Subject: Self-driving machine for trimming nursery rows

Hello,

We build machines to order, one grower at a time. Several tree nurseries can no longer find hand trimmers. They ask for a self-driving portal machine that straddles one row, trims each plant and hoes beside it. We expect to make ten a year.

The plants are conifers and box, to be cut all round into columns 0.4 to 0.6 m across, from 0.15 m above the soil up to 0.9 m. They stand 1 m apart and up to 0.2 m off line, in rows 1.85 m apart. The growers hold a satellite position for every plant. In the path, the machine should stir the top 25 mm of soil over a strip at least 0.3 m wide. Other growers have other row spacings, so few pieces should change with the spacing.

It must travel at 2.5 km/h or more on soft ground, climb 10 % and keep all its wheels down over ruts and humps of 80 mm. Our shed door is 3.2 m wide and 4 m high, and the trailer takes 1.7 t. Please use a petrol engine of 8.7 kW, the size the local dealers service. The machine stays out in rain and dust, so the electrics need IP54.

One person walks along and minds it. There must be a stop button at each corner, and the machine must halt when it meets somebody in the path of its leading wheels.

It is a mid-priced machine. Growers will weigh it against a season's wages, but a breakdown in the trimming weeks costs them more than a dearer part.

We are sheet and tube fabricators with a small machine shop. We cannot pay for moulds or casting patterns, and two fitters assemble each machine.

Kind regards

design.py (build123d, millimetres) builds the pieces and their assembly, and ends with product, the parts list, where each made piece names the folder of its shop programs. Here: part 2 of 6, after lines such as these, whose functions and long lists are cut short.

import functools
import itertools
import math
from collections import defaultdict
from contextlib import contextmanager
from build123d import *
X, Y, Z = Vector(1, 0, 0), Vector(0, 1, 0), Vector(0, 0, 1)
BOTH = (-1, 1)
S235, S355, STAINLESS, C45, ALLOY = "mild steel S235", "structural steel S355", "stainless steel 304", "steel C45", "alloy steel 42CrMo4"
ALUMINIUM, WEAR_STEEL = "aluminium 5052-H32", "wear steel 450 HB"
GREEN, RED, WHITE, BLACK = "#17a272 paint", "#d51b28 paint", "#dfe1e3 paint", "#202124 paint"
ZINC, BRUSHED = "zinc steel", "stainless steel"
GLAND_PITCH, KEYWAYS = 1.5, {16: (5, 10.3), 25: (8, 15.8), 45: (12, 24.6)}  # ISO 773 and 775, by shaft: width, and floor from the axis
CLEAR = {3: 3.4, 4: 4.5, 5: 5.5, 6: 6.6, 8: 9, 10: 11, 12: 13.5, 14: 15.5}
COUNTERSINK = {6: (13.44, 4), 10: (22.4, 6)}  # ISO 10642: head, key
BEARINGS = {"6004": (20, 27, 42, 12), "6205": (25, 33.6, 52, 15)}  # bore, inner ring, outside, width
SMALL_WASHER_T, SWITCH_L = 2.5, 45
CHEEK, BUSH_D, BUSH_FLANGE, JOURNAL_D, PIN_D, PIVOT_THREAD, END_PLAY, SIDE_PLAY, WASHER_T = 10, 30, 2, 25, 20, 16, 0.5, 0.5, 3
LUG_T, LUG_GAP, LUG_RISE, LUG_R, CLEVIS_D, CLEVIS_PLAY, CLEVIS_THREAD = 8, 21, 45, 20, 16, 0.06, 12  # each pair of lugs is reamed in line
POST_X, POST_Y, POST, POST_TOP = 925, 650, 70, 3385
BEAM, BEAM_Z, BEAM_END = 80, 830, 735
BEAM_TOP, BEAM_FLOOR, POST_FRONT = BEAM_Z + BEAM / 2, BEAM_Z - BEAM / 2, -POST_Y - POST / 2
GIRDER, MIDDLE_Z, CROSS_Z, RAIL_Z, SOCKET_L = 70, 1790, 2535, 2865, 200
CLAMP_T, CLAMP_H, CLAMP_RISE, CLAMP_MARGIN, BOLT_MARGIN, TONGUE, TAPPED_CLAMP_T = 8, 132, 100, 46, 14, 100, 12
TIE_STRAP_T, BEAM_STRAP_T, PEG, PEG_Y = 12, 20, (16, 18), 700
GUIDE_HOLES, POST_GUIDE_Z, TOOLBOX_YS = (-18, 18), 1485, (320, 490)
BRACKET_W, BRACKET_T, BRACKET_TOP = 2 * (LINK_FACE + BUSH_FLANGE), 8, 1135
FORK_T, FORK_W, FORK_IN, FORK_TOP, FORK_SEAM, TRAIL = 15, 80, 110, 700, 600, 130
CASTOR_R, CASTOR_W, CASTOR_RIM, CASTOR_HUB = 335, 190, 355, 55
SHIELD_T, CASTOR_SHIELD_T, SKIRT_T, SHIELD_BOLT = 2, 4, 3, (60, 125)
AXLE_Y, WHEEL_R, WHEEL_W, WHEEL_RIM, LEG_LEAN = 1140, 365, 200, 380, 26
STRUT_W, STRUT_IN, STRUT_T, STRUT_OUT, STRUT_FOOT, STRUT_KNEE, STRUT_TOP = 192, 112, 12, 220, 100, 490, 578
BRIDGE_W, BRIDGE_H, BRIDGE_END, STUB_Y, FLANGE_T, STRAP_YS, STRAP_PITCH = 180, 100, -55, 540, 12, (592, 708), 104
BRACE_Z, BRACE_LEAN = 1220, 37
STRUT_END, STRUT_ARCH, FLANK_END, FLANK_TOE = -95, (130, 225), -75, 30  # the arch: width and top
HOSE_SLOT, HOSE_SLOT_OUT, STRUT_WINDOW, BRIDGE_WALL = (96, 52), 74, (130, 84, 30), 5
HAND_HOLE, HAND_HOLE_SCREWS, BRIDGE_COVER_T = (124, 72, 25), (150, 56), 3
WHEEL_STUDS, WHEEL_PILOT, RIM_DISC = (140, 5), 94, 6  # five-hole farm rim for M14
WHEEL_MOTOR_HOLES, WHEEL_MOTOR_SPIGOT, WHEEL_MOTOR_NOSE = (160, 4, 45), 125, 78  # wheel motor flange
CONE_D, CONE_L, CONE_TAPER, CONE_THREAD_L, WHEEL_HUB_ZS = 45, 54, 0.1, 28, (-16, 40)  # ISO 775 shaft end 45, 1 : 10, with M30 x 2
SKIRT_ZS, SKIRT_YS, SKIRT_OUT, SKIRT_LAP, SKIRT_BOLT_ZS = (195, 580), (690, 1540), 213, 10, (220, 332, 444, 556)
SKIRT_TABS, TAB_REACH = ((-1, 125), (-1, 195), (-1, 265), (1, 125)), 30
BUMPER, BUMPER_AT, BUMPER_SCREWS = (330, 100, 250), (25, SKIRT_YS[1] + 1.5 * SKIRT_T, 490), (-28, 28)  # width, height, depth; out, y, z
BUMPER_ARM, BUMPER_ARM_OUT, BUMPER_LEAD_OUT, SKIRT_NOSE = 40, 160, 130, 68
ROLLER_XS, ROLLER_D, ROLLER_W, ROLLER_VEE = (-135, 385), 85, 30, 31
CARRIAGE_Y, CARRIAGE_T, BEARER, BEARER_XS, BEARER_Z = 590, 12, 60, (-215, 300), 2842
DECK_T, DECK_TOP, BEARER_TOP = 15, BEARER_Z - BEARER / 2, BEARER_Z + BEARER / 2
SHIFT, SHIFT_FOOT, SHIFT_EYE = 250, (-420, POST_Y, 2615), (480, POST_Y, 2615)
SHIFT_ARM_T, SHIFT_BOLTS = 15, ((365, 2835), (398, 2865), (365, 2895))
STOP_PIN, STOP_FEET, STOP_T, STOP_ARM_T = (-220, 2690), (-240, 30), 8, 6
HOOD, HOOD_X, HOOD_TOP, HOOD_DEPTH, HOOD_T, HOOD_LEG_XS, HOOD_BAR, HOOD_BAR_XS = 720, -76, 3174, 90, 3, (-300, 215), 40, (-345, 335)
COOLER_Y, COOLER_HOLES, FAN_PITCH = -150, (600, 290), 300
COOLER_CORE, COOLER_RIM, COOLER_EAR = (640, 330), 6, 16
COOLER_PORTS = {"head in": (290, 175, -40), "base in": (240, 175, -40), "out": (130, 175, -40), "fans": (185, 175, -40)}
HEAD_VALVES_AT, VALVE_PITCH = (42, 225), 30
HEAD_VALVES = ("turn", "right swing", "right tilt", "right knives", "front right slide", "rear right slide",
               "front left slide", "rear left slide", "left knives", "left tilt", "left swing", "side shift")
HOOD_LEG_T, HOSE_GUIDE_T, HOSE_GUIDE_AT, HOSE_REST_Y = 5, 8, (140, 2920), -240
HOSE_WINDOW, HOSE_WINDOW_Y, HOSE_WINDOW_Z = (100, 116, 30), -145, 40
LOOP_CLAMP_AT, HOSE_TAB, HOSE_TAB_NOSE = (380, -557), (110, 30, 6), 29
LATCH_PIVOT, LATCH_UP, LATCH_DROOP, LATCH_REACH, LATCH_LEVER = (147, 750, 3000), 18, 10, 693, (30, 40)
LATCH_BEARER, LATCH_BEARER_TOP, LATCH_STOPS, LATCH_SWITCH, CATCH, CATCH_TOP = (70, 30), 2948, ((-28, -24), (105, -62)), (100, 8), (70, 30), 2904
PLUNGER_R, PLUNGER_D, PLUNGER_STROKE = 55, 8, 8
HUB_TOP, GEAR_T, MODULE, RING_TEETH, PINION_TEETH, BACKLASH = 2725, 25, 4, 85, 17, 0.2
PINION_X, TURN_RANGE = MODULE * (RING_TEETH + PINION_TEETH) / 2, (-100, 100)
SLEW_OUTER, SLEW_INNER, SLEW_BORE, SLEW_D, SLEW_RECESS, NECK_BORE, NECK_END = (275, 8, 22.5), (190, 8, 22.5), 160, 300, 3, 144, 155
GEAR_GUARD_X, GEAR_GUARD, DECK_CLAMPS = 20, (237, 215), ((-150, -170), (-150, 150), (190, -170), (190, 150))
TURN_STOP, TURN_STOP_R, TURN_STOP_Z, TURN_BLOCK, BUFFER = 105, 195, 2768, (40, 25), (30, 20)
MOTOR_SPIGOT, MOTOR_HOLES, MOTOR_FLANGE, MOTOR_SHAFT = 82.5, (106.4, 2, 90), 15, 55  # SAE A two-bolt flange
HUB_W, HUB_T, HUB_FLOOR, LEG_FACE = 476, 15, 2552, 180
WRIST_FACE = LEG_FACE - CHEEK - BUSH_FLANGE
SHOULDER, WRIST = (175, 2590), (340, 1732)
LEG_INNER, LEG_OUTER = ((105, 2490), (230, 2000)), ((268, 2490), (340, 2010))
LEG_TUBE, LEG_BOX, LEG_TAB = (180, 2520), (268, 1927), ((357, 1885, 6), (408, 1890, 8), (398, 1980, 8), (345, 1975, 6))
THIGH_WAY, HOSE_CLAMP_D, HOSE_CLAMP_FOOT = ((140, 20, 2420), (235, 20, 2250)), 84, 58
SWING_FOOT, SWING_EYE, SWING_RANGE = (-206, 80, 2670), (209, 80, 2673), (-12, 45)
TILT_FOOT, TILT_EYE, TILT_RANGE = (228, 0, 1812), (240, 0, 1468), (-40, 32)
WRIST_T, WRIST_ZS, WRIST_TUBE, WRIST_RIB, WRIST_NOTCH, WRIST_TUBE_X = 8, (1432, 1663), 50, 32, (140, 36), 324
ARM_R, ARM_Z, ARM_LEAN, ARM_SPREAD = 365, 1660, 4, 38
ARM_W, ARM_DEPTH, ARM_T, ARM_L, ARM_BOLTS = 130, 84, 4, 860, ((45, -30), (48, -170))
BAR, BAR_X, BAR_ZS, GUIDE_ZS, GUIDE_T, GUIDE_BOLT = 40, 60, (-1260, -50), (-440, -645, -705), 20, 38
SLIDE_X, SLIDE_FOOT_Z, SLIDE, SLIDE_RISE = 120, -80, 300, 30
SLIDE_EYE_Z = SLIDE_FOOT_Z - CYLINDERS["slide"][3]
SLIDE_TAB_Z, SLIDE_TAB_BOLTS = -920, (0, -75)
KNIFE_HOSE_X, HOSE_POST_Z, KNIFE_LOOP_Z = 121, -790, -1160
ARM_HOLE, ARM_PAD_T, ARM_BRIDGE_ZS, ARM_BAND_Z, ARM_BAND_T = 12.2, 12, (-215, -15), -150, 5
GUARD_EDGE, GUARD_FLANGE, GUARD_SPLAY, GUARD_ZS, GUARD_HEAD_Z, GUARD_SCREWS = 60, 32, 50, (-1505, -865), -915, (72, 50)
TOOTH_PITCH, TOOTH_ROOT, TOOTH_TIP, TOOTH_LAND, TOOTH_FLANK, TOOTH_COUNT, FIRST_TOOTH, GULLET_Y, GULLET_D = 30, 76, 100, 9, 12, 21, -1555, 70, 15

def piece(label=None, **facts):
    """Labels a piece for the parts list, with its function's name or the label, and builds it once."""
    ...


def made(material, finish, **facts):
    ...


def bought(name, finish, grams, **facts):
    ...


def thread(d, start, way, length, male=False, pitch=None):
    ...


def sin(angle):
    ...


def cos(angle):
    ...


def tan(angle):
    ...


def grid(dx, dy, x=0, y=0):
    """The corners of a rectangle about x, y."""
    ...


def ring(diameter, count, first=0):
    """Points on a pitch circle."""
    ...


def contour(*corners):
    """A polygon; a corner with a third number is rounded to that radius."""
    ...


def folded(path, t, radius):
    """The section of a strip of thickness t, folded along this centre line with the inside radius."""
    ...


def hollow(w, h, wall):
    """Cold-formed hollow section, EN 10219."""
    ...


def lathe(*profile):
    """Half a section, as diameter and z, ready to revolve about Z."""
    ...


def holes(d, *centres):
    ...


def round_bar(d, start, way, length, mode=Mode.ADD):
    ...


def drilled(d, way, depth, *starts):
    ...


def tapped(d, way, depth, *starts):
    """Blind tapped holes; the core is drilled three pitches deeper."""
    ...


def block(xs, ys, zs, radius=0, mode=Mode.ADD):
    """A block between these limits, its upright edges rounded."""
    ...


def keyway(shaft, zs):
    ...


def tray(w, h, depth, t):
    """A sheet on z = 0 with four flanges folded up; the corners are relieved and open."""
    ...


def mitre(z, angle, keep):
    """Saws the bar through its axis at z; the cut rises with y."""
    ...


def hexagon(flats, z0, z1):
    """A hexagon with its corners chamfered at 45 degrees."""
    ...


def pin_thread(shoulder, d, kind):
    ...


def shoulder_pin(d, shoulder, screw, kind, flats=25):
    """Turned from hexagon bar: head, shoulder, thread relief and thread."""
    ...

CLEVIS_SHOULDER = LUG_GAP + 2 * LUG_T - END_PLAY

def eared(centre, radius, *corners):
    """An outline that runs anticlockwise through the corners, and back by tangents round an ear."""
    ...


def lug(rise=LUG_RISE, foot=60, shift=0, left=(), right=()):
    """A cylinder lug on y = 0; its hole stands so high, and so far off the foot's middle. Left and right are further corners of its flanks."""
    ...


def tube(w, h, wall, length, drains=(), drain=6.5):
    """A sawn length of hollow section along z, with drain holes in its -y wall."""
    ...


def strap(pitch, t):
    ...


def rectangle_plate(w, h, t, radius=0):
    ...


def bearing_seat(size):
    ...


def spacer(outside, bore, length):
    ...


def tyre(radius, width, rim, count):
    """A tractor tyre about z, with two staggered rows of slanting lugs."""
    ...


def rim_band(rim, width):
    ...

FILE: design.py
@bought("castor wheel 7-14 with lugged tyre", "#35373b rubber", 9000, material="rubber")
def make_castor_tyre():
    return tyre(CASTOR_R, CASTOR_W, CASTOR_RIM, 16)


@bought("castor wheel 7-14 with lugged tyre", "#8b919b paint", 6000, material="steel")
def make_castor_rim():
    seat, width = bearing_seat("6205")
    hub = [(46, CASTOR_HUB - width), (seat, CASTOR_HUB - width), (seat, CASTOR_HUB), (62, CASTOR_HUB)]
    with BuildPart() as part:
        revolve(rim_band(CASTOR_RIM, CASTOR_W), Axis.Z)
        revolve(lathe(*hub, *[(d, -z) for d, z in hub[::-1]]), Axis.Z)
        dish = [(60, 44), (110, 42, 30), (230, 14, 80), (CASTOR_RIM - 40, 14, 20), (CASTOR_RIM - 3, 50)]
        revolve(lathe(*dish, *[(d, -z, *r) for d, z, *r in dish[::-1]]), Axis.Z)
    return part.part


def castor_shield(hand):
    """Parts the foliage ahead of the wheel."""
    x = hand * (FORK_IN + FORK_T + CASTOR_SHIELD_T / 2)
    with BuildPart() as part:
        extrude(Pos(0, 0, -185) * folded([(x, -35), (x, 300), (hand * 35, 410)], CASTOR_SHIELD_T, 5), 335)
        drilled(CLEAR[12], X, 10, (x - 5, 0, 0))
        drilled(CLEAR[8], X, 10, (x - 5, *SHIELD_BOLT))
    return part.part


@made(STAINLESS, BRUSHED)
def make_left_castor_shield():
    return castor_shield(-1)


@made(STAINLESS, BRUSHED)
def make_right_castor_shield():
    return castor_shield(1)


# ---------------------------------------------------------------- Drive legs

UP_LEG, BEHIND_LEG = Vector(0, -sin(LEG_LEAN), cos(LEG_LEAN)), Vector(0, cos(LEG_LEAN), sin(LEG_LEAN))
DOWN_BRACE, BRACE_TOP = Vector(0, sin(BRACE_LEAN), -cos(BRACE_LEAN)), Vector(0, POST_Y + POST / 2 + CLAMP_T, BRACE_Z)
STUB_Z = BEAM_FLOOR - FLANGE_T - BEAM / 2


def on_leg(t, s):
    """y and z of the point s up the drive leg and t behind its middle."""
    return tuple(Vector(0, AXLE_Y, WHEEL_R) + BEHIND_LEG * t + UP_LEG * s)[1:]


@made(S355, GREEN)
def make_strut_plate():
    half = STRUT_W / 2 + 6
    with BuildPart() as part:
        with BuildSketch():
            add(contour((-half, STRUT_END, 15), (half, STRUT_END, 15), (half, STRUT_TOP + 8, 6), (-half, STRUT_TOP + 8, 6)))
            holes(WHEEL_MOTOR_SPIGOT + 0.5, (0, 0))
            holes(12, *ring(*WHEEL_MOTOR_HOLES))
            with Locations((0, STRUT_TOP - BRIDGE_H / 2)):
                RectangleRounded(*STRUT_WINDOW, mode=Mode.SUBTRACT)  # hose way
        extrude(amount=STRUT_T / 2, both=True)
    return part.part


@made(S235, GREEN)
def make_strut_channel():
    """Its flanks taper down past the motor's screws, and carry the wheel's side force; the arch opens the motor's ports to a spanner."""
    t, half, root = 4, STRUT_W / 2 - 2, STRUT_IN + STRUT_T
    with BuildPart() as part:
        extrude(Plane.XZ.offset(-STRUT_TOP) * folded([(-half, root), (-half, STRUT_OUT - t / 2), (half, STRUT_OUT - t / 2), (half, root)], t, 4), STRUT_TOP - STRUT_FOOT)
        extrude(Plane.YZ * contour((STRUT_TOP, root), (STRUT_TOP, STRUT_OUT), (STRUT_KNEE, STRUT_OUT), (STRUT_KNEE, root + STRUT_TOP - STRUT_KNEE)),
                STRUT_W, both=True, mode=Mode.SUBTRACT)
        with BuildSketch(Plane.YZ.offset(-half), Plane.YZ.offset(half)):
            add(contour((STRUT_FOOT, root), (STRUT_FOOT, STRUT_OUT - 3 * t), (FLANK_END, root + FLANK_TOE, 10), (FLANK_END, root)))
        extrude(amount=t / 2, both=True)
        with BuildSketch(Plane.XY.offset(STRUT_OUT)):
            with Locations((0, STRUT_FOOT)):
                SlotOverall(2 * (STRUT_ARCH[1] - STRUT_FOOT), STRUT_ARCH[0], rotation=90)
        extrude(amount=-t, mode=Mode.SUBTRACT)
    return part.part


@made(S235, GREEN)
def make_strut_cap():
    return rectangle_plate(STRUT_W, 124, 5)


@made(S355, GREEN)
def make_strut_bridge():
    with BuildPart() as part:
        extrude(hollow(BRIDGE_W, BRIDGE_H, BRIDGE_WALL), STRUT_IN - BRIDGE_END)
        with BuildSketch(Plane.XZ.offset(-BRIDGE_H / 2)):
            with Locations((0, HOSE_SLOT_OUT - BRIDGE_END)):
                SlotOverall(*HOSE_SLOT)  # the made-up hoses pass with their nuts
        extrude(amount=BRIDGE_WALL, mode=Mode.SUBTRACT)
    return part.part


@bought("self-adhesive rubber U edging for a 5 wall", "black rubber", 15, material="rubber NBR")
def make_hose_slot_edging():
    w, h = HOSE_SLOT
    with BuildPart() as part:
        with BuildSketch():
            SlotOverall(w + 6, h + 6)
            SlotOverall(w - 4, h - 4, mode=Mode.SUBTRACT)
        extrude(amount=BRIDGE_WALL / 2 + 2, both=True)
        with BuildSketch():
            SlotOverall(w + 8, h + 8)
            SlotOverall(w, h, mode=Mode.SUBTRACT)
        extrude(amount=BRIDGE_WALL / 2, both=True, mode=Mode.SUBTRACT)
    return part.part


@made(S235, GREEN)
def make_bridge_cap():
    """Its hand hole lets the hoses be led into the channel, and looked at."""
    with BuildPart() as part:
        with BuildSketch():
            RectangleRounded(BRIDGE_W - 4, BRIDGE_H - 4, 8)
            RectangleRounded(*HAND_HOLE, mode=Mode.SUBTRACT)
            holes(6, *grid(*HAND_HOLE_SCREWS))
        extrude(amount=BRACKET_T / 2, both=True)
    return part.part


@made(S235, GREEN)
def make_bridge_cover():
    with BuildPart() as part:
        with BuildSketch():
            RectangleRounded(BRIDGE_W - 8, BRIDGE_H - 8, 8)
            holes(CLEAR[6], *grid(*HAND_HOLE_SCREWS))
        extrude(amount=BRIDGE_COVER_T / 2, both=True)
    return part.part


@made(S355, GREEN)
def make_strut_stub():
    y, z = on_leg(-BRIDGE_W / 2, STRUT_TOP - BRIDGE_H)
    length = y + (z - STUB_Z) * tan(LEG_LEAN) - STUB_Y
    with BuildPart() as part:
        extrude(hollow(BEAM, BEAM, 4), length + BEAM)
        mitre(length, LEG_LEAN, Keep.BOTTOM)
    return part.part


@made(S235, GREEN)
def make_strut_gusset():
    floor = STRUT_TOP - BRIDGE_H
    with BuildPart() as part:
        with BuildSketch():
            add(contour((BEAM_END + 10, STUB_Z - 28), (870, STUB_Z - 28, 60), on_leg(30, floor - 12), on_leg(30, floor), on_leg(-BRIDGE_W / 2, floor),
                        on_leg(-BRIDGE_W / 2, STRUT_TOP - 12), on_leg(-BRIDGE_W / 2 - 12, STRUT_TOP - 12), (BEAM_END + 10, STUB_Z + 40)))
        extrude(amount=BRACKET_T / 2, both=True)
    return part.part


@made(S355, GREEN)
def make_strut_flange():
    with BuildPart() as part:
        with BuildSketch():
            RectangleRounded(STRAP_PITCH + 36, STRAP_YS[1] - STRAP_YS[0] + 40, 10)
            holes(12, *grid(STRAP_PITCH, STRAP_YS[1] - STRAP_YS[0]))
            holes(PEG[0] + 0.3, (0, PEG_Y - sum(STRAP_YS) / 2))
        extrude(amount=FLANGE_T / 2, both=True)
    return part.part


@made(S355, GREEN)
def make_strut_peg():
    """Plug-welded into the flange; it stands in the beam's floor, so that the leg cannot creep along the beam."""
    with BuildPart() as part:
        round_bar(PEG[0], (0, 0, 0), Z, PEG[1])
    return part.part


@made(S355, GREEN)
def make_beam_strap():
    return strap(STRAP_PITCH, BEAM_STRAP_T)


@made(S355, GREEN)
def make_strut_brace():
    length = (Vector(0, *on_leg(0, STRUT_TOP)) - BRACE_TOP).dot(UP_LEG) / DOWN_BRACE.dot(UP_LEG)
    with BuildPart() as part:
        extrude(Pos(0, 0, -70) * hollow(50, 70, 3), length + 140)
        mitre(0, BRACE_LEAN - 90, Keep.TOP)
        mitre(length, BRACE_LEAN - LEG_LEAN, Keep.BOTTOM)
    return part.part


@made(S235, GREEN)
def make_skirt_tab():
    with BuildPart() as part:
        with BuildSketch():
            add(contour((-TAB_REACH, -16), (14, -16, 10), (14, 16, 10), (-TAB_REACH, 16)))
            holes(8, (0, 0))
        extrude(amount=BRACKET_T / 2, both=True)
    return part.part


@made(S355, GREEN)
def make_bumper_arm():
    y, z = on_leg(STRUT_W / 2, 0)
    length = BUMPER_AT[1] - BRACKET_T - y + (BUMPER_AT[2] - z) * tan(LEG_LEAN)
    with BuildPart() as part:
        add(tube(BUMPER_ARM, BUMPER_ARM, 3, length + BUMPER_ARM, [30]))
        mitre(length, LEG_LEAN, Keep.BOTTOM)
    return part.part


@made(S235, GREEN)
def make_bumper_plate():
    with BuildPart() as part:
        block((-100, BUMPER_ARM_OUT - BUMPER_AT[0] + 30), (-BUMPER[1] / 2, BUMPER[1] / 2), (-BRACKET_T / 2, BRACKET_T / 2), 10)
        drilled(CLEAR[8], Z, BRACKET_T, *[(x, 0, -BRACKET_T / 2) for x in BUMPER_SCREWS])
    return part.part


@bought("safety bumper 330 x 100 x 250 on its rail, ISO 13856-3, two channels, overtravel 200", "black rubber", 1500, material="foam",
        threads=[thread(8, (x, 0, 0), Z, 16) for x in BUMPER_SCREWS])
def make_safety_bumper():
    """From full speed the machine stands within 180: 0.08 s for relay and valve, then 3 m/s2 of braking."""
    w, h, depth = BUMPER
    with BuildPart() as part:
        extrude(Plane.YZ * contour((-h / 2, 0), (h / 2, 0), (h / 2, depth, 40), (-h / 2, depth, 40)), w / 2, both=True)
        drilled(8, Z, 16, *[(x, 0, 0) for x in BUMPER_SCREWS])
    return part.part


WHEEL_MOTOR = "orbital hydraulic wheel motor 400 cm3, 700 N m at 150 bar, 210 bar at most, with spring brake 900 N m, shuttle valve and speed encoder"


@bought(WHEEL_MOTOR, "#9c1c28 paint", 13500, material="cast iron")
def make_wheel_motor():
    """Flange face on z = 0, bearing nose below; then distributor plate, gear set and end cover."""
    with BuildPart() as part:
        revolve(lathe((CONE_D + 0.1, -WHEEL_MOTOR_NOSE), (90, -WHEEL_MOTOR_NOSE), (104, -66), (104, -16), (WHEEL_MOTOR_SPIGOT, -10), (WHEEL_MOTOR_SPIGOT, 0), (112, 0),
                      (112, 42), (108, 44), (108, 50), (110, 51), (110, 88), (108, 89), (108, 100, 3), (0, 100), (0, 20), (CONE_D + 0.1, 20)), Axis.Z)
        with BuildSketch():
            RectangleRounded(142, 142, 14)
            holes(CLEAR[12], *ring(*WHEEL_MOTOR_HOLES))
            holes(60, (0, 0))
        extrude(amount=16)
        block((-36, 36), (30, 150), (22, 82))
        with BuildSketch(Plane.XY.offset(100)):
            with PolarLocations(40, 7):
                RegularPolygon(8, 6, major_radius=False)
        extrude(amount=6.4)
    return part.part


def keyed_shaft(d, inside, length, key_w, key_h, collar=0):
    """A motor's output along -z, with its ISO 773 key toward +x."""
    with BuildPart() as part:
        revolve(lathe((0, inside), (d, inside), (d, 1 - length), (d - 2, -length), (0, -length)), Axis.Z)
        if collar:
            round_bar(d + 8, (0, 0, -0.2), -Z, collar - 0.2)
        with BuildSketch(Plane.YZ):
            with Locations((0, -(length + collar) / 2)):
                SlotOverall(length - collar - 8, key_w, rotation=90)
        extrude(amount=d / 2 + key_h)
    return part.part


CONE_END = WHEEL_HUB_ZS[1] - CONE_L


@bought(WHEEL_MOTOR, "steel", 2100, material="steel", threads=[thread(30, (0, 0, CONE_END), -Z, CONE_THREAD_L, male=True, pitch=2)])
def make_wheel_motor_shaft():
    inside, tip, (key_w, key_top) = STRUT_IN + STRUT_T + 19.8, CONE_END - CONE_THREAD_L, KEYWAYS[CONE_D]
    with BuildPart() as part:
        revolve(lathe((0, inside), (CONE_D, inside), (CONE_D, WHEEL_HUB_ZS[1]), (CONE_D - CONE_TAPER * CONE_L, CONE_END), (30, CONE_END), (30, tip + 1.5), (27, tip), (0, tip)), Axis.Z)
        round_bar(CONE_D + 8, (0, 0, STRUT_IN + STRUT_T - WHEEL_MOTOR_NOSE - 0.2), -Z, 3)
        with BuildSketch(Plane.YZ):
            with Locations((0, CONE_END + CONE_L / 2)):
                SlotOverall(CONE_L - 9, key_w, rotation=90)
        extrude(amount=key_top - 0.3)
    return part.part


@bought("all-metal flange lock nut M30 x 2", ZINC, 190, material="steel", threads=[thread(30, (0, 0, 0), Z, 22, pitch=2)])
def make_hub_nut():
    with BuildPart() as part:
        add(hexagon(46, 0, 22))
        round_bar(58, (0, 0, 0), Z, 4)
        drilled(30, Z, 22, (0, 0, 0))
    return part.part


@made(C45, ZINC)
def make_wheel_hub():
    """Drawn onto the motor's cone with 500 N m, so that it cannot rock under the wheel's load."""
    face, (nose, back) = RIM_DISC / 2, WHEEL_HUB_ZS
    with BuildPart() as part:
        revolve(lathe((CONE_D - CONE_TAPER * (back - nose), nose), (WHEEL_PILOT - 2.2, nose), (WHEEL_PILOT - 0.2, nose + 1), (WHEEL_PILOT - 0.2, face), (170, face),
                      (170, face + 15), (84, face + 15), (84, back - 1), (82, back), (CONE_D, back)), Axis.Z)
        keyway(CONE_D, WHEEL_HUB_ZS)
        drilled(14, Z, 15, *[(x, y, face) for x, y in ring(*WHEEL_STUDS)])
    return part.part


def washer(outside, screw, t):
    with BuildPart() as part:
        with BuildSketch():
            Circle(outside / 2)
            holes(CLEAR[screw], (0, 0))
        extrude(amount=t / 2, both=True)
    return part.part


@bought("drive wheel 7.5L-15 with lugged tyre", "#35373b rubber", 12000, material="rubber")
def make_drive_tyre():
    return tyre(WHEEL_R, WHEEL_W, WHEEL_RIM, 16)


@bought("drive wheel 7.5L-15 with lugged tyre", "#8b919b paint", 8000, material="steel")
def make_drive_rim():
    with BuildPart() as part:
        revolve(rim_band(WHEEL_RIM, WHEEL_W), Axis.Z)
        with BuildSketch():
            Circle(WHEEL_RIM / 2 - 1)
            holes(WHEEL_PILOT, (0, 0))
            holes(CLEAR[14], *ring(*WHEEL_STUDS))
        extrude(amount=RIM_DISC / 2, both=True)
    return part.part


def skirt_laps():
    drilled(CLEAR[8], Y, 10, *[(-SKIRT_LAP, SKIRT_YS[0] - 5, z) for z in SKIRT_BOLT_ZS], *[(-SKIRT_LAP, SKIRT_YS[1] - 5, z) for z in SKIRT_BOLT_ZS[::3]])
    drilled(CLEAR[8], Y, 10, *[(x - BUMPER_AT[0], SKIRT_YS[1] - 5, BUMPER_AT[2]) for x in BUMPER_SCREWS])


@made(STAINLESS, BRUSHED)
def make_outer_skirt():
    (fore, aft), half = SKIRT_YS, STRUT_W / 2 + 3
    with BuildPart() as part:
        extrude(Pos(0, 0, SKIRT_ZS[0]) * folded([(15, fore), (-SKIRT_OUT, fore), (-SKIRT_OUT, aft - 160), (140 - SKIRT_OUT, aft), (15, aft)], SKIRT_T, 4), SKIRT_ZS[1] - SKIRT_ZS[0])
        notch = [(half, STRUT_KNEE), (half, STRUT_FOOT - 3), (60, STRUT_FOOT - 3), (60, -60, 55)]
        extrude(Plane.YZ.offset(-SKIRT_OUT) * contour(*[(*on_leg(k * t, s), *r) for k in BOTH for t, s, *r in notch[::k]]), 5, both=True, mode=Mode.SUBTRACT)
        drilled(CLEAR[8], X, 10, *[(-SKIRT_OUT - 5, *on_leg(k * (STRUT_W / 2 + TAB_REACH), s)) for k, s in SKIRT_TABS])
        skirt_laps()
    return part.part


@made(STAINLESS, BRUSHED)
def make_inner_skirt():
    fore, aft = SKIRT_YS[0] - SKIRT_T, SKIRT_YS[1] + SKIRT_T
    with BuildPart() as part:
        extrude(Pos(0, 0, SKIRT_ZS[0]) * folded([(-25, fore), (40, fore), (115, fore + 110), (115, aft - 60), (40, aft), (-SKIRT_NOSE, aft)], SKIRT_T, 4), SKIRT_ZS[1] - SKIRT_ZS[0])
        skirt_laps()
    return part.part


# ---------------------------------------------------------------- Carriage

ROLLER_RISE = GIRDER * cos(45) + ROLLER_VEE
ROLLERS = [(x, RAIL_Z + rise) for rise in (ROLLER_RISE, -ROLLER_RISE - 0.4) for x in ROLLER_XS]
ROLLER_STANDOFF = POST_Y - ROLLER_W / 2 - CARRIAGE_Y
ROLLER_SHOULDER = ROLLER_W + ROLLER_STANDOFF + CARRIAGE_T - 1
SLEW_H = DECK_TOP - DECK_T + SLEW_RECESS - HUB_TOP - GEAR_T


@made(S235, GREEN)
def make_carriage_plate():
    (left, right), low, high = ROLLER_XS, RAIL_Z - 112, RAIL_Z + 108
    with BuildPart() as part:
        with BuildSketch():
            add(contour((left - 125, DECK_TOP - 10, 10), (left - 50, DECK_TOP - 10, 10), (left - 35, low, 20), (left + 35, low, 20), (left + 85, DECK_TOP - 10, 20),
                        (right - 85, DECK_TOP - 10, 20), (right - 35, low, 20), (right + 32, low, 25), (right + 32, high, 25), (right - 25, high, 20),
                        (right - 50, high - 25, 20), (left + 50, high - 25, 20), (left + 25, high, 20), (left - 30, high, 20), (left - 50, RAIL_Z + 35, 10),
                        (left - 125, BEARER_TOP + 12, 10)))
            holes(PIN_D, *ROLLERS[:2])
            with Locations(*ROLLERS[2:]):
                SlotCenterToCenter(3, PIN_D + 0.3, rotation=90, mode=Mode.SUBTRACT)  # the lower rollers are set to the rail
            holes(12, *SHIFT_BOLTS)
            holes(8, *[(HOSE_GUIDE_AT[0] + x, HOSE_GUIDE_AT[1]) for x in GUIDE_HOLES])
        extrude(amount=CARRIAGE_T / 2, both=True)
    return part.part


@made(S355, GREEN)
def make_carriage_bearer():
    return tube(BEARER, BEARER, 4, 2 * (CARRIAGE_Y - CARRIAGE_T), [60])


# The seats of the slewing ring and the motor: centre, diameter as laser-cut and as milled, depth
DECK_SEATS = [((0, 0), NECK_END + 3, SLEW_D + 0.05, SLEW_RECESS), ((PINION_X, 0), MOTOR_SPIGOT - 1.5, MOTOR_SPIGOT + 0.05, DECK_T)]


def deck_blank():
    (left, right), fore, back = BEARER_XS, -GEAR_GUARD[1] - 8, HEAD_VALVES_AT[1] + 55
    with BuildPart() as part:
        with BuildSketch():
            add(contour((left - 38, fore, 15), (right + 38, fore, 15), (right + 38, back, 15), (left - 38, back, 15)))
            for centre, rough, _, _ in DECK_SEATS:
                holes(rough, centre)
            holes(11.5, *DECK_CLAMPS)
        extrude(amount=DECK_T / 2, both=True)
    return part.part


@made(S235, GREEN)
def make_deck():
    """Both seats are milled in one set-up, which sets the gears' centre distance."""
    with BuildPart() as part:
        add(deck_blank())
        for centre, _, d, depth in DECK_SEATS:
            drilled(d, Z, depth, (*centre, -DECK_T / 2))
        for d, centres in ((CLEAR[10], ring(*SLEW_OUTER)), (12, [(PINION_X + x, y) for x, y in ring(*MOTOR_HOLES)]), (8, bank_holes(HEAD_VALVES, *HEAD_VALVES_AT))):
            drilled(d, Z, DECK_T, *[(x, y, -DECK_T / 2) for x, y in centres])
    return part.part


@made(S235, GREEN)
def make_gear_guard():
    x, y = GEAR_GUARD
    with BuildPart() as part:
        extrude(folded([(2 - x, -y), (x, -y), (x, y - 2)], 4, 4), HUB_TOP + 8 - DECK_TOP + DECK_T, dir=Z)
    return part.part


def turn_block(root, tip):
    """A block on the hub or under the deck; its face, at x = 0, meets a buffer at y = 0."""
    (w, t), root, tip = TURN_BLOCK, root - TURN_STOP_Z, tip - TURN_STOP_Z
    with BuildPart() as part:
        with BuildSketch():
            add(contour((0, root), (w, root), (w, tip, 3), (0, tip, 3)))
        extrude(amount=t / 2, both=True)
    return part.part


@made(S235, RED)
def make_turn_lug():
    return turn_block(HUB_TOP, TURN_STOP_Z + 18)


def turn_stop_blank():
    return turn_block(DECK_TOP - DECK_T, TURN_STOP_Z - 18)


@made(S235, GREEN)
def make_turn_stop():
    with BuildPart() as part:
        add(turn_stop_blank())
        tapped(8, X, 20, (0, 0, 0))
    return part.part


@bought("polyurethane buffer 30 x 20 with stud M8", "black rubber", 30, material="rubber", threads=[thread(8, (0, 0, 0), -Z, 16, male=True)])
def make_turn_buffer():
    d, h = BUFFER
    with BuildPart() as part:
        revolve(lathe((0, -16), (7, -16), (8, -15.5), (8, 0), (d, 0), (d, h, 4), (0, h)), Axis.Z)
    return part.part


@made(S355, ZINC)
def make_hose_neck():
    """Pressed into the ring gear and shut in between hub and deck; it centres the gear on the slewing ring, and gives the hoses a smooth way through."""
    slip, seat, shoulder, low, high = SLEW_BORE - 0.08, SLEW_BORE + 0.09, GEAR_T + SLEW_H - 2, -HUB_T - 3, DECK_TOP + 3 - HUB_TOP
    with BuildPart() as part:
        revolve(lathe((NECK_BORE, low, 4), (NECK_END, low), (NECK_END, 0), (seat - 1, 0), (seat, 1), (seat, GEAR_T - 2), (slip, GEAR_T - 1),
                      (slip, shoulder - 1), (slip - 1, shoulder), (NECK_END, shoulder), (NECK_END, high), (NECK_BORE, high, 4)), Axis.Z)
    return part.part


@made(S355, GREEN)
def make_hood_bar():
    with BuildPart() as part:
        extrude(hollow(HOOD_BAR, HOOD_BAR, 3), HOOD_BAR_XS[1] - HOOD_BAR_XS[0])
        drilled(14, X, HOOD_BAR, *[(-HOOD_BAR / 2, 0, x + dx - HOOD_BAR_XS[0]) for x in HOOD_LEG_XS for dx in GUIDE_HOLES])
    return part.part


@made(S355, GREEN)
def make_hood_bar_ferrule():
    return spacer(14, CLEAR[8], HOOD_BAR)


@made(S235, GREEN)
def make_shift_arm():
    x, floor = SHIFT_EYE[0], SHIFT_EYE[2] + LUG_RISE - 10
    with BuildPart() as part:
        with BuildSketch():
            add(contour((x - 60, floor, 8), (x + 50, floor, 8), (x + 50, floor + 60, 30), (x - 50, RAIL_Z + 50, 20), (x - 135, RAIL_Z + 50, 10),
                        (x - 135, RAIL_Z - 52, 10), (x - 65, RAIL_Z - 52, 15)))
            holes(CLEAR[12], *SHIFT_BOLTS)
        extrude(amount=SHIFT_ARM_T / 2, both=True)
    return part.part


@made(S235, GREEN)
def make_shift_shelf():
    return rectangle_plate(90, 100, 12)


@made(S235, GREEN)
def make_stop_arm():
    with BuildPart() as part:
        with BuildSketch():
            add(eared(STOP_PIN, 24, (STOP_PIN[0] + 25, DECK_TOP - 10), (STOP_PIN[0] - 28, DECK_TOP - 10)))
            holes(CLEVIS_THREAD + 0.3, STOP_PIN)
        extrude(amount=STOP_ARM_T / 2, both=True)
    return part.part


@made(S235, RED)
def make_stop_bar():
    """Keeps the carriage on its way while its cylinder is out; the slot is longer than the stroke."""
    (x, z), half = STOP_PIN, SHIFT + 45
    with BuildPart() as part:
        with BuildSketch():
            feet = [corner for foot in STOP_FEET for corner in ((foot - 28, z - 35, 10), (foot - 28, CROSS_Z - 25, 10), (foot + 22, CROSS_Z - 25, 10), (foot + 22, z - 35, 5))]
            add(contour((x - half, z - 35, 25), *feet, (x + half, z - 35, 10), (x + half, z + 45, 25), (x - half, z + 45, 25)))
            with Locations(STOP_PIN):
                SlotOverall(2 * SHIFT + CLEVIS_D + 10, CLEVIS_D + 4, mode=Mode.SUBTRACT)
            holes(CLEAR[12], *[(foot, CROSS_Z) for foot in STOP_FEET])
        extrude(amount=STOP_T / 2, both=True)
    return part.part


@made(C45, ZINC)
def make_roller():
    seat, width = bearing_seat("6004")
    half = ROLLER_W / 2
    face = [(38, half - width), (seat, half - width), (seat, half - 0.5), (seat + 1, half), (ROLLER_D - 2, half), (ROLLER_D, half - 1),
            (ROLLER_D, ROLLER_D / 2 - ROLLER_VEE), (2 * ROLLER_VEE + 5, 2.5)]
    with BuildPart() as part:
        revolve(lathe(*face, *[(d, -z) for d, z in face[::-1]]), Axis.Z)
    return part.part


@made(S235, ZINC)
def make_roller_spacer():
    return spacer(26, PIN_D + 0.2, ROLLER_W - 2 * BEARINGS["6004"][3])


@made(S235, ZINC)
def make_roller_standoff():
    return spacer(26, PIN_D + 0.2, ROLLER_STANDOFF)

@made(ALLOY, ZINC, threads=pin_thread(ROLLER_SHOULDER, PIVOT_THREAD, "roller"))
def make_roller_pin():
    return shoulder_pin(PIN_D - 0.03, ROLLER_SHOULDER, PIVOT_THREAD, "roller")


@made(ALLOY, ZINC, threads=pin_thread(CLEVIS_SHOULDER, CLEVIS_THREAD, "stop"))
def make_stop_pin():
    return shoulder_pin(CLEVIS_D - 0.1, CLEVIS_SHOULDER, CLEVIS_THREAD, "stop")


SLEWING_RING = "sealed four-point slewing ring bearing 160 x 300 x 50"


@bought(SLEWING_RING, "blackened steel", 8500, material="steel", threads=[thread(10, (x, y, SLEW_H), -Z, 24) for x, y in ring(*SLEW_OUTER)])
def make_slewing_outer_ring():
    with BuildPart() as part:
        revolve(lathe((232, 5), (SLEW_D, 5), (SLEW_D, SLEW_H), (232, SLEW_H), (232, 34), (248, 26), (232, 18)), Axis.Z)
        drilled(10, -Z, 24, *[(x, y, SLEW_H) for x, y in ring(*SLEW_OUTER)])
    return part.part


@bought(SLEWING_RING, "blackened steel", 6500, material="steel", threads=[thread(10, (x, y, 0), Z, 24) for x, y in ring(*SLEW_INNER)])
def make_slewing_inner_ring():
    with BuildPart() as part:
        revolve(lathe((SLEW_BORE, 0), (231.8, 0), (231.8, 18), (247.8, 26), (231.8, 34), (231.8, SLEW_H - 5), (SLEW_BORE, SLEW_H - 5)), Axis.Z)
        drilled(10, Z, 24, *[(x, y, 0) for x, y in ring(*SLEW_INNER)])
    return part.part


def spur(teeth):
    """Involute teeth of 20 degrees; one of them lies on +x."""
    pitch = MODULE * teeth / 2
    base, tip, root = pitch * cos(20), pitch + MODULE, pitch - 1.25 * MODULE
    involute = lambda r: math.degrees(math.sqrt(max((r / base) ** 2 - 1, 0)) - math.acos(min(base / r, 1)))
    half = lambda r: math.degrees((math.pi * MODULE / 2 - BACKLASH) / (2 * pitch)) + involute(pitch) - involute(r)
    blend, foot = MODULE / 2, max(base, root + MODULE / 2)
    radii, run = [foot + (tip - foot) * f for f in (0, 0.1, 0.3, 0.6, 1)], math.degrees(0.8 * blend / root)
    edges = []
    for middle in (360 * k / teeth for k in range(teeth)):
        spot = lambda r, k, ahead=0: Vector(r, 0).rotate(Axis.Z, middle + ahead + k * half(max(r, foot)))
        for k in BOTH:
            edges.append(Edge.make_spline([spot(r, k) for r in radii]))
            edges.append(Edge.make_three_point_arc(spot(root, k, k * run), spot(root + 0.27 * blend, k, 0.33 * k * run), spot(root + blend, k)))
            if root + blend < base:
                edges.append(Edge.make_line(spot(root + blend, k), spot(base, k)))
        edges += [Edge.make_line(spot(tip, -1), spot(tip, 1)), Edge.make_line(spot(root, 1, run), spot(root, -1, 360 / teeth - run))]
    return Face(Wire(edges))


@made(C45, "blackened steel")
def make_ring_gear():
    with BuildPart() as part:
        extrude(spur(RING_TEETH), GEAR_T, dir=Z)
        drilled(SLEW_BORE, Z, GEAR_T, (0, 0, 0))
        drilled(CLEAR[10], Z, GEAR_T, *[(x, y, 0) for x, y in ring(*SLEW_INNER)])
    return part.part


PINION_Z = HUB_TOP + 2
PINION_SEAT = DECK_TOP - MOTOR_SHAFT - 1 - PINION_Z


@made(ALLOY, "blackened steel")
def make_pinion():
    top = PINION_SEAT + MOTOR_SHAFT - 11
    with BuildPart() as part:
        extrude(spur(PINION_TEETH), GEAR_T, dir=Z)
        round_bar(48, (0, 0, 0), Z, top)
        revolve(lathe((0, 0), (40, 0), (40, PINION_SEAT), (25, PINION_SEAT), (25, top - 1), (27, top), (0, top)), Axis.Z, mode=Mode.SUBTRACT)
        keyway(25, (0, top))
    return part.part


@made(S235, ZINC)
def make_shaft_retainer():
    return washer(38, 8, 4)


def orbital_motor(gear_set):
    """Flange face on z = 0; housing with its port face toward -x, distributor plate, gear set, end cover."""
    end = 112 + gear_set
    with BuildPart() as part:
        revolve(lathe((25.1, -6), (MOTOR_SPIGOT - 2, -6), (MOTOR_SPIGOT, -5), (MOTOR_SPIGOT, 0), (80, 0), (80, 66), (94, 78), (94, 92), (91, 93), (91, 98), (92, 99),
                      (92, end - 13), (91, end - 12), (91, end, 2), (0, end), (0, 60), (25.1, 60)), Axis.Z)
        with BuildSketch():
            add(contour((0, -82, 16), (58, 0, 48), (0, 82, 16), (-58, 0, 48)))
            holes(CLEAR[12], *ring(*MOTOR_HOLES))
            holes(40, (0, 0))
        extrude(amount=MOTOR_FLANGE)
        block((-52, -25), (-30, 30), (22, 76))
        with BuildSketch(Plane.XY.offset(end)):
            with PolarLocations(34, 7):
                RegularPolygon(6.5, 6, major_radius=False)
        extrude(amount=5)
    return part.part


def orbital_shaft():
    with BuildPart() as part:
        add(keyed_shaft(25, 65.8, MOTOR_SHAFT - 6, 8, 3, 6).moved(Pos(0, 0, -6)))
        tapped(8, Z, 20, (0, 0, -MOTOR_SHAFT))
    return part.part


TURN_MOTOR = "orbital hydraulic motor 80 cm3, 150 N m at 140 bar, with holding valve and absolute encoder"
SHAFT_END = [thread(8, (0, 0, -MOTOR_SHAFT), Z, 20)]


@bought(TURN_MOTOR, BLACK, 5200, material="cast iron")
def make_turn_motor():
    return orbital_motor(11)


@bought(TURN_MOTOR, "steel", 600, material="steel", threads=SHAFT_END)
def make_turn_motor_shaft():
    return orbital_shaft()


def bank_sections(valves):
    """Where each valve lies in its bank; the inlet section comes first."""
    return {name: VALVE_PITCH * (k - len(valves) / 2) for k, name in enumerate(("inlet", *valves))}


def bank_holes(valves, x=0, y=0):
    return grid(VALVE_PITCH * (len(valves) + 1) + 36, 70, x, y)


def valve_bank(valves, levers):
    """Sections on tie rods between two end plates with feet; each has two ports on top, and behind it a round driver."""
    half = VALVE_PITCH * (len(valves) + 1) / 2
    with BuildPart() as part:
        block((-half, half), (-40, 40), (4, 84))
        for k in BOTH:
            block((k * half, k * (half + 9)), (-48, 48), (0, 100))
            block((k * half, k * (half + 28)), (-48, 48), (0, 10))
        for name, x in bank_sections(valves).items():
            block((x - VALVE_PITCH / 2 + 1, x + VALVE_PITCH / 2 - 1), (-45, 45), (2, 95))
            round_bar(24, (x, 45, 45), Y, 18)
            for k in BOTH:
                round_bar(21, (x, k * 20, 95), Z, 25)
            if levers and name not in ("inlet", "outlet"):
                block((x - 12, x + 12), (-72, -45), (30, 70))
                round_bar(8, (x, -60, 70), Z, 130)
                round_bar(22, (x, -60, 195), Z, 40)
        drilled(CLEAR[8], Z, 10, *[(x, y, 0) for x, y in bank_holes(valves)])
    return part.part


@bought("proportional valve bank, 12 sections, CAN bus, 12 V 60 W, 40 l/min, with port relief valves", "blackened steel", 24000, material="cast iron")
def make_head_valve_bank():
    return valve_bank(HEAD_VALVES, False)


@made(ALUMINIUM, WHITE)
def make_hood():
    """Open over the cooler's whole core, but for a rim and an ear at each screw."""
    (x, y), (u, v) = (span / 2 - COOLER_RIM for span in COOLER_CORE), (pitch / 2 - COOLER_EAR for pitch in COOLER_HOLES)
    end = [(u, -y, 8), (u, -v, 12), (x, -v, 8), (x, v, 8), (u, v, 12), (u, y, 8)]
    with BuildPart() as part:
        add(tray(HOOD, HOOD, HOOD_DEPTH, HOOD_T))
        with BuildSketch():
            add(Pos(0, -COOLER_Y) * contour(*end, *[(-a, -b, r) for a, b, r in end]))  # cooler outlet
            with Locations((0, -COOLER_Y)):
                with GridLocations(*COOLER_HOLES, 2, 2):
                    Circle(CLEAR[8] / 2)
        extrude(amount=HOOD_T, mode=Mode.SUBTRACT)
    return part.part


@made(ALUMINIUM, WHITE)
def make_hood_leg():
    top = HOOD_TOP - HOOD_DEPTH - BEARER_TOP - HOOD_BAR / 2
    flank = [(34, -16, 8), (34, 20, 10), (25, 35, 10), (25, top - 6, 28), (58, top - 6), (58, top)]
    with BuildPart() as part:
        with BuildSketch():
            add(contour(*flank, *[(-x, *rest) for x, *rest in flank[::-1]]))
            holes(CLEAR[8], *[(x, 0) for x in GUIDE_HOLES])
        extrude(amount=HOOD_LEG_T / 2, both=True)
    return part.part


@bought("oil cooler with two inlets, bypass valve 2 bar and two fans 12 V 80 W", "#1c1d21 plastic", 9000, material="aluminium", threads=[thread(8, (x, y, 0), -Z, 16) for x, y in grid(*COOLER_HOLES)])
def make_oil_cooler():
    with BuildPart() as part:
        block(*[(-span / 2, span / 2) for span in COOLER_CORE], (-70, 0), 10)
        for x in (-FAN_PITCH / 2, FAN_PITCH / 2):
            revolve(Pos(x, 0) * lathe((0, -70), (292, -70), (280, -160, 12), (110, -165), (105, -185, 6), (0, -185)), Axis((x, 0, 0), Z))
        for mouth in COOLER_PORTS.values():
            round_bar(27, mouth, -Y, 10)
        drilled(8, -Z, 16, *[(x, y, 0) for x, y in grid(*COOLER_HOLES)])
    return part.part


@made(S235, RED)
def make_hose_guide():
    t, rise = HOSE_GUIDE_T, HOSE_WINDOW_Z
    with BuildPart() as part:
        extrude(Plane.YZ * folded([(-t / 2, -14), (-t / 2, rise), (-215, rise)], t, 12), 62, both=True)
        with BuildSketch(Plane.XY.offset(rise)):
            with Locations((0, HOSE_WINDOW_Y)):
                RectangleRounded(*HOSE_WINDOW)
        extrude(amount=t, both=True, mode=Mode.SUBTRACT)
        fillet(part.edges().filter_by(Axis.Z).group_by(Axis.Y)[0], 40)
        drilled(CLEAR[8], -Y, t, *[(x, 0, 0) for x in GUIDE_HOLES])
    return part.part


@bought("self-adhesive rubber edging 8 x 2", "black rubber", 8, material="rubber NBR")
def make_hose_guide_edging():
    w, h, radius = HOSE_WINDOW
    with BuildPart() as part:
        with BuildSketch():
            RectangleRounded(w, h, radius)
            RectangleRounded(w - 4, h - 4, radius - 2, mode=Mode.SUBTRACT)
        extrude(amount=HOSE_GUIDE_T / 2, both=True)
    return part.part


@made(S235, GREEN)
def make_hose_tab():
    length, w, t = HOSE_TAB
    with BuildPart() as part:
        block((HOSE_TAB_NOSE - length, HOSE_TAB_NOSE), (-w / 2, w / 2), (-t, 0), 4)
        drilled(CLEAR[8], -Z, t, (0, 0, 0))
    return part.part


@made(S235, RED)
def make_hose_arm():
    with BuildPart() as part:
        with BuildSketch():
            add(contour((-34, -16, 8), (34, -16, 8), (34, 50, 8), (330, 62, 8), (330, 84, 8), (0, 78, 60), (-325, 122, 8), (-328, 96, 8), (-34, 52, 8)))
            holes(CLEAR[8], *[(x, 0) for x in GUIDE_HOLES])
        extrude(amount=3, both=True)
    return part.part


@made(S235, RED)
def make_hose_rest():
    with BuildPart() as part:
        with BuildSketch():
            add(contour((-70, -20, 8), (70, -20, 8), (70, 60, 20), (10, 102, 30), (-70, 95, 30)))
            holes(CLEAR[8], *[(x, 0) for x in GUIDE_HOLES])
            holes(30, (15, 64))
        extrude(amount=3, both=True)
    return part.part


def along_latch(forward, up):
    """x and z from the latch's pivot, along and above its raised lever."""
    slope = LATCH_UP - LATCH_DROOP
    return up * sin(slope) - forward * cos(slope), forward * sin(slope) + up * cos(slope)


PLUNGER_HOLES = [(PLUNGER_R * cos(LATCH_UP / 2), k * PLUNGER_R * sin(LATCH_UP / 2)) for k in BOTH]  # along and above the lever: raised, hooked


@made(S355, GREEN)
def make_latch_bearer():
    """Holds the latch behind the rear rail, where it passes the posts and ties at every lift and shift."""
    return tube(*LATCH_BEARER, 3, LATCH_PIVOT[1] + 35 - CARRIAGE_Y)


@made(S355, GREEN)
def make_latch_catch():
    """Mitred onto the rear rail; z runs from the rail's axis."""
    with BuildPart() as part:
        extrude(Pos(0, 0, -20) * hollow(*CATCH, 3), LATCH_PIVOT[1] + 55 - POST_Y)
        mitre(GIRDER * cos(45) - (CATCH_TOP - CATCH[1] / 2 - RAIL_Z), 45, Keep.TOP)
    return part.part


@made(S235, GREEN)
def make_latch_cheek():
    foot = LATCH_BEARER_TOP - LATCH_PIVOT[2]
    with BuildPart() as part:
        with BuildSketch():
            add(contour((-45, foot, 10), (40, foot, 4), (40, 20, 25), (-118, 42, 15), (-130, foot - 12, 15)))
            holes(12.3, (0, 0))
            holes(8.3, *[along_latch(*at) for at in LATCH_STOPS])
            holes(16, along_latch(*PLUNGER_HOLES[0]))
            holes(12, along_latch(*LATCH_SWITCH))
        extrude(amount=LUG_T / 2, both=True)
    return part.part


PLUNGER = "indexing plunger M16 x 1.5, pin 8, stroke 8, with its return spring, stainless"


@bought(PLUNGER, BRUSHED, 55, material=STAINLESS, threads=[thread(16, (0, 0, 0), -Z, 10, male=True, pitch=1.5)])
def make_plunger_body():
    with BuildPart() as part:
        revolve(lathe((0, -10), (14.5, -10), (16, -9), (16, 26), (0, 26)), Axis.Z)
        add(hexagon(22, 0, 8))
        drilled(PLUNGER_D + 0.1, Z, 36, (0, 0, -10))
        drilled(12, Z, 3 + PLUNGER_STROKE, (0, 0, 0))
    return part.part


@bought(PLUNGER, "black plastic", 35, material=STAINLESS)
def make_plunger_pin():
    d, tip = PLUNGER_D, -10 - PLUNGER_STROKE
    with BuildPart() as part:
        revolve(lathe((0, tip), (d - 2, tip), (d, tip + 1), (d, 0), (11.8, 0), (11.8, 3), (d, 3), (d, 26.5), (18, 26.5), (18, 40), (31, 44), (31, 50, 4), (0, 50)), Axis.Z)
    return part.part


@made(S355, RED)
def make_latch_lever():
    w = LATCH_LEVER[0]
    with BuildPart() as part:
        extrude(Pos(0, 0, -38) * hollow(*LATCH_LEVER, 3), LATCH_REACH + 80)
        mitre(LATCH_REACH / cos(LATCH_DROOP), -LATCH_DROOP, Keep.BOTTOM)
        drilled(25, X, w, (-w / 2, 0, 0))
        drilled(PLUNGER_D + 0.3, X, w, *[(-w / 2, up, along) for along, up in PLUNGER_HOLES])
    return part.part


@made(S235, RED)
def make_latch_boss():
    return spacer(25, 12.5, LATCH_LEVER[0])


@made(S235, RED)
def make_latch_hook():
    t, crown = 5, CATCH_TOP - LATCH_PIVOT[2] + 2.5
    near, far = -LATCH_REACH - t / 2, -LATCH_REACH - 92
    with BuildPart() as part:
        extrude(folded([(near, crown - 62), (near, crown), (far, crown), (far, crown - 60), (far - 55, crown - 125)], t, 5), 25, both=True)
    return part.part


@piece(bought="NYLON M12")
def make_friction_washer():
    return spacer(24, 13, SMALL_WASHER_T)


# ---------------------------------------------------------------- Head

def hub_top_blank():
    with BuildPart() as part:
        with BuildSketch():
            Rectangle(HUB_W, 2 * (LEG_FACE + BUSH_FLANGE + CHEEK))
            holes(NECK_END + 0.8, (0, 0))
        extrude(amount=HUB_T / 2, both=True)
    return part.part


@made(S235, RED)
def make_hub_top():
    """Its screws are sunk, since the swing cylinders pass close under them."""
    with BuildPart() as part:
        add(hub_top_blank())
        with Locations(*[(x, y, HUB_T / 2) for x, y in ring(*SLEW_INNER)]):
            CounterSinkHole(CLEAR[10] / 2, COUNTERSINK[10][0] / 2, HUB_T, 90)
    return part.part


@made(S235, RED)
def make_hub_side():
    with BuildPart() as part:
        with BuildSketch():
            add(contour((-HUB_W / 2, HUB_FLOOR, 25), (HUB_W / 2, HUB_FLOOR, 25), (HUB_W / 2, HUB_TOP - HUB_T), (-HUB_W / 2, HUB_TOP - HUB_T)))
            holes(BUSH_D, *[(k * SHOULDER[0], SHOULDER[1]) for k in BOTH])
        extrude(amount=CHEEK / 2, both=True)
    return part.part


@made(S235, RED)
def make_leg_plate():
    (x, z), top = WRIST, SHOULDER[1] + 42
    with BuildPart() as part:
        with BuildSketch():
            add(contour((112, top, 35), (*LEG_INNER[0], 100), (*LEG_INNER[1], 100), (x - 107, z + 3, 10), (x - 55, z + 3, 10), (x - 40, z - 40, 20), (x + 44, z - 40, 25),
                        *LEG_TAB, LEG_OUTER[1], (*LEG_OUTER[0], 100), (232, top, 35)))
            with Locations((x - 68, z + 48)):
                RectangleRounded(30, 46, 8, mode=Mode.SUBTRACT)
            with Locations((x - 55, z + 165)):
                SlotOverall(36, 12, mode=Mode.SUBTRACT)
            holes(PIN_D, SHOULDER)
            holes(BUSH_D, WRIST)
        extrude(amount=CHEEK / 2, both=True)
    return part.part


@made(S235, RED)
def make_leg_rib():
    with BuildPart() as part:
        with BuildSketch():
            add(contour((0, 0), (450, 0), (450, 35, 10), (0, 90, 10)))
            holes(12, (60, 50), (140, 45))
        extrude(amount=2.5, both=True)
    return part.part


@made(S355, RED)
def make_leg_tube():
    return tube(60, 60, 4, 2 * (LEG_FACE - CHEEK), [40])


@made(S355, RED)
def make_leg_box():
    return tube(60, 140, 4, 2 * (LEG_FACE - CHEEK), [40])


@made(S235, RED)
def make_hose_bar():
    with BuildPart() as part:
        add(rectangle_plate(30, 2 * (LEG_FACE - CHEEK), LUG_T))
        drilled(CLEAR[8], Z, LUG_T, (0, THIGH_WAY[0][1], -LUG_T / 2))
    return part.part


@bought("rubber-lined hose bundle clamp 84 with boss M8", "black plastic", 140, material="steel", threads=[thread(8, (0, 0, 0), -Z, 12)])
def make_hose_clamp():
    with BuildPart() as part:
        round_bar(HOSE_CLAMP_D + 10, (-12, 0, -HOSE_CLAMP_FOOT), X, 24)
        round_bar(16, (0, 0, 0), -Z, 14)
        drilled(HOSE_CLAMP_D, X, 24, (-12, 0, -HOSE_CLAMP_FOOT))
        drilled(8, -Z, 12, (0, 0, 0))
    return part.part


HUB_LUG_RISE = HUB_TOP - HUB_T - SWING_FOOT[2]


@made(S235, RED)
def make_leg_horn():
    """Welded all round the leg's tube."""
    eye = (SWING_EYE[0] - LEG_TUBE[0], SWING_EYE[2] - LEG_TUBE[1])
    with BuildPart() as part:
        with BuildSketch():
            add(eared(eye, LUG_R, (0, 122), (-54, 30), (-44, -48), (44, -48), (54, 30)))
            RectangleRounded(60.3, 60.3, 8, mode=Mode.SUBTRACT)
            holes(CLEVIS_D, eye)
        extrude(amount=LUG_T / 2, both=True)
    return part.part


@made(S235, RED)
def make_hub_lug():
    return lug(HUB_LUG_RISE)


@made(S235, RED)
def make_tilt_lug():
    return lug(LUG_RISE, 48, TILT_FOOT[0] - LEG_BOX[0])


def arm_frame(k):
    return Rot(0, 0, k * ARM_SPREAD) * Pos(ARM_R, 0, ARM_Z) * Rot(0, ARM_LEAN, 0)


WRIST_X = TILT_EYE[0] + LUG_RISE + WRIST_T / 2


@made(S235, RED)
def make_wrist_plate():
    """Its two wings lie against the flanks of the arms; the notch clears the cylinder's barrel at full outward tilt."""
    offset = (ARM_W + WRIST_T) / 2
    knee = (WRIST_X, WRIST_X * tan(ARM_SPREAD) - offset / cos(ARM_SPREAD))
    tip = tuple(Vector(ARM_R + 75, -offset).rotate(Axis.Z, ARM_SPREAD))[:2]
    with BuildPart() as part:
        extrude(Pos(0, 0, WRIST_ZS[0]) * folded([(tip[0], -tip[1]), (knee[0], -knee[1]), knee, tip], WRIST_T, 10), WRIST_ZS[1] - WRIST_ZS[0])
        with BuildSketch(Plane.YZ.offset(WRIST_X)):
            with Locations((0, WRIST_ZS[1])):
                RectangleRounded(WRIST_NOTCH[0], 2 * WRIST_NOTCH[1], 15)
        extrude(amount=WRIST_T, both=True, mode=Mode.SUBTRACT)
        for k in BOTH:
            for x, z in ARM_BOLTS:
                place = arm_frame(k) * on((x, -k * ARM_W / 2, z), Y * -k)
                drilled(ARM_HOLE, place.z_axis.direction, WRIST_T, place.position)
    return part.part


@made(S235, RED)
def make_wrist_rib():
    return rectangle_plate(WRIST_RIB, WRIST_ZS[1] - WRIST_ZS[0] - 2 * WRIST_T, LUG_T)


@made(S235, RED)
def make_wrist_stay():
    """Two of these close the wrist plate and its wings into a box."""
    flank = [(x, x * tan(ARM_SPREAD) - (ARM_W / 2 + WRIST_T) / cos(ARM_SPREAD), radius) for x, radius in ((WRIST_X + WRIST_T / 2, 14), (WRIST_X + 95, 3))]
    with BuildPart() as part:
        with BuildSketch():
            add(contour(*flank, *[(x, -y, radius) for x, y, radius in flank[::-1]]))
        extrude(amount=WRIST_T / 2, both=True)
    return part.part


@made(S355, RED)
def make_wrist_tube():
    return tube(WRIST_TUBE, WRIST_TUBE, 5, 2 * (WRIST_FACE - CHEEK), [40])


@made(S235, RED)
def make_wrist_cheek():
    back, foot = WRIST_X - 16, WRIST_ZS[1]
    with BuildPart() as part:
        with BuildSketch():
            add(eared(WRIST, 32, (back, foot + WRIST_TUBE + 6), (back, foot), (WRIST_TUBE_X + WRIST_TUBE / 2 + 8, foot)))
            holes(PIN_D, WRIST)
        extrude(amount=CHEEK / 2, both=True)
    return part.part


# ---------------------------------------------------------------- Arms and knives

BAR_BACK, BAR_FACE = BAR_X - BAR / 2, BAR_X + BAR / 2
COMB_ENDS = (FIRST_TOOTH - 25, GUARD_ZS[1] - 5)
GUARD_HOLES = [(GUARD_HEAD_Z, 0), *grid(*GUARD_SCREWS[::-1], GUARD_HEAD_Z)]


def channel(back, depth, width, t):
    """The section of a folded channel that opens toward +x."""
    half = (width - t) / 2
    return folded([(depth, -half), (back + t / 2, -half), (back + t / 2, half), (depth, half)], t, t)


@made(S235, GREEN)
def make_arm_channel():
    with BuildPart() as part:
        extrude(channel(0, ARM_DEPTH, ARM_W, ARM_T), ARM_L, dir=-Z)
        with BuildSketch(Plane.YZ):
            with Locations(*[(k * GUIDE_BOLT, z) for k in BOTH for z in GUIDE_ZS]):
                Circle(CLEAR[8] / 2)
            with Locations((-34, -375), (34, -375)):
                SlotOverall(45, 9, rotation=90)
            with Locations((0, -745), (0, -828)):
                Circle(7)
            with Locations((-34, -225), (34, -225)):
                Circle(CLEAR[8] / 2)
        extrude(amount=ARM_T, mode=Mode.SUBTRACT)
        drilled(ARM_HOLE, Y, ARM_W, *[(x, -ARM_W / 2, z) for x, z in ARM_BOLTS])
        drilled(14, Y, ARM_W, (40, -ARM_W / 2, -560))
    return part.part


@made(S235, GREEN)
def make_arm_bridge():
    """Closes the channel into a box past both of its bolts."""
    return rectangle_plate(ARM_W, ARM_BRIDGE_ZS[1] - ARM_BRIDGE_ZS[0], SLIDE_X - SLIDE_RISE - ARM_DEPTH)


@made(S235, GREEN)
def make_arm_band():
    return rectangle_plate(ARM_W, 20, ARM_BAND_T, 4)


@made(S355, GREEN)
def make_arm_pad():
    with BuildPart() as part:
        add(rectangle_plate(64, 64, ARM_PAD_T, 6))
        drilled(12, Z, ARM_PAD_T, (0, 0, -ARM_PAD_T / 2))
    return part.part


@made(S235, GREEN)
def make_arm_lug():
    return lug(SLIDE_RISE, 50)


@made(S235, ZINC)
def make_arm_spacer():
    return spacer(20, 14, ARM_W - 2 * ARM_T)


@made("acetal (POM)", "black plastic")
def make_bar_guide():
    half = ARM_W / 2 - ARM_T - 8
    with BuildPart() as part:
        with BuildSketch():
            add(contour((ARM_T, -half, 3), (50, -half, 10), (BAR_FACE + 12, -30, 10), (BAR_FACE + 12, 30, 10), (50, half, 10), (ARM_T, half, 3)))
            with Locations((BAR_X, 0)):
                RectangleRounded(BAR + 0.8, BAR + 0.8, 6, mode=Mode.SUBTRACT)
        extrude(amount=GUIDE_T / 2, both=True)
        tapped(8, X, 20, *[(ARM_T, k * GUIDE_BOLT, 0) for k in BOTH])
    return part.part


@made(S355, RED)
def make_slide_bar():
    with BuildPart() as part:
        extrude(hollow(BAR, BAR, 4), BAR_ZS[1] - BAR_ZS[0])
        drilled(CLEAR[8], Y, BAR, *[(0, -BAR / 2, SLIDE_TAB_Z + z - BAR_ZS[0]) for z in SLIDE_TAB_BOLTS])
    return part.part


@made(S235, RED)
def make_slide_neck():
    with BuildPart() as part:
        with BuildSketch():
            add(eared((SLIDE_X, SLIDE_EYE_Z), LUG_R + 2, (BAR_FACE + 16, SLIDE_EYE_Z - 40), (BAR_FACE, SLIDE_EYE_Z - 70), (BAR_FACE, SLIDE_EYE_Z - 175),
                      (BAR_FACE + 12, SLIDE_EYE_Z - 175)))
            holes(CLEVIS_D, (SLIDE_X, SLIDE_EYE_Z))
        extrude(amount=LUG_T / 2, both=True)
    return part.part


@made(S355, GREEN)
def make_arm_hose_post():
    length, w, _ = HOSE_TAB
    with BuildPart() as part:
        extrude(hollow(w, w, 3), length)
        drilled(CLEAR[8], Y, w, (0, -w / 2, HOSE_TAB_NOSE))
    return part.part


@made(S235, RED)
def make_slide_hose_tab():
    """Bolted to the bar's flank."""
    (_, w, t), nose, foot = HOSE_TAB, KNIFE_HOSE_X + HOSE_TAB_NOSE, SLIDE_TAB_BOLTS[1] - HOSE_TAB[1] / 2
    with BuildPart() as part:
        with BuildSketch():
            add(contour((BAR_X - w / 2, w / 2, 8), (nose, w / 2, 4), (nose, -w / 2, 4), (BAR_X + w / 2, -w / 2, 8), (BAR_X + w / 2, foot, 8), (BAR_X - w / 2, foot, 8)))
            holes(CLEAR[8], (KNIFE_HOSE_X, 0), *[(BAR_X, z) for z in SLIDE_TAB_BOLTS])
        extrude(amount=t / 2, both=True)
    return part.part
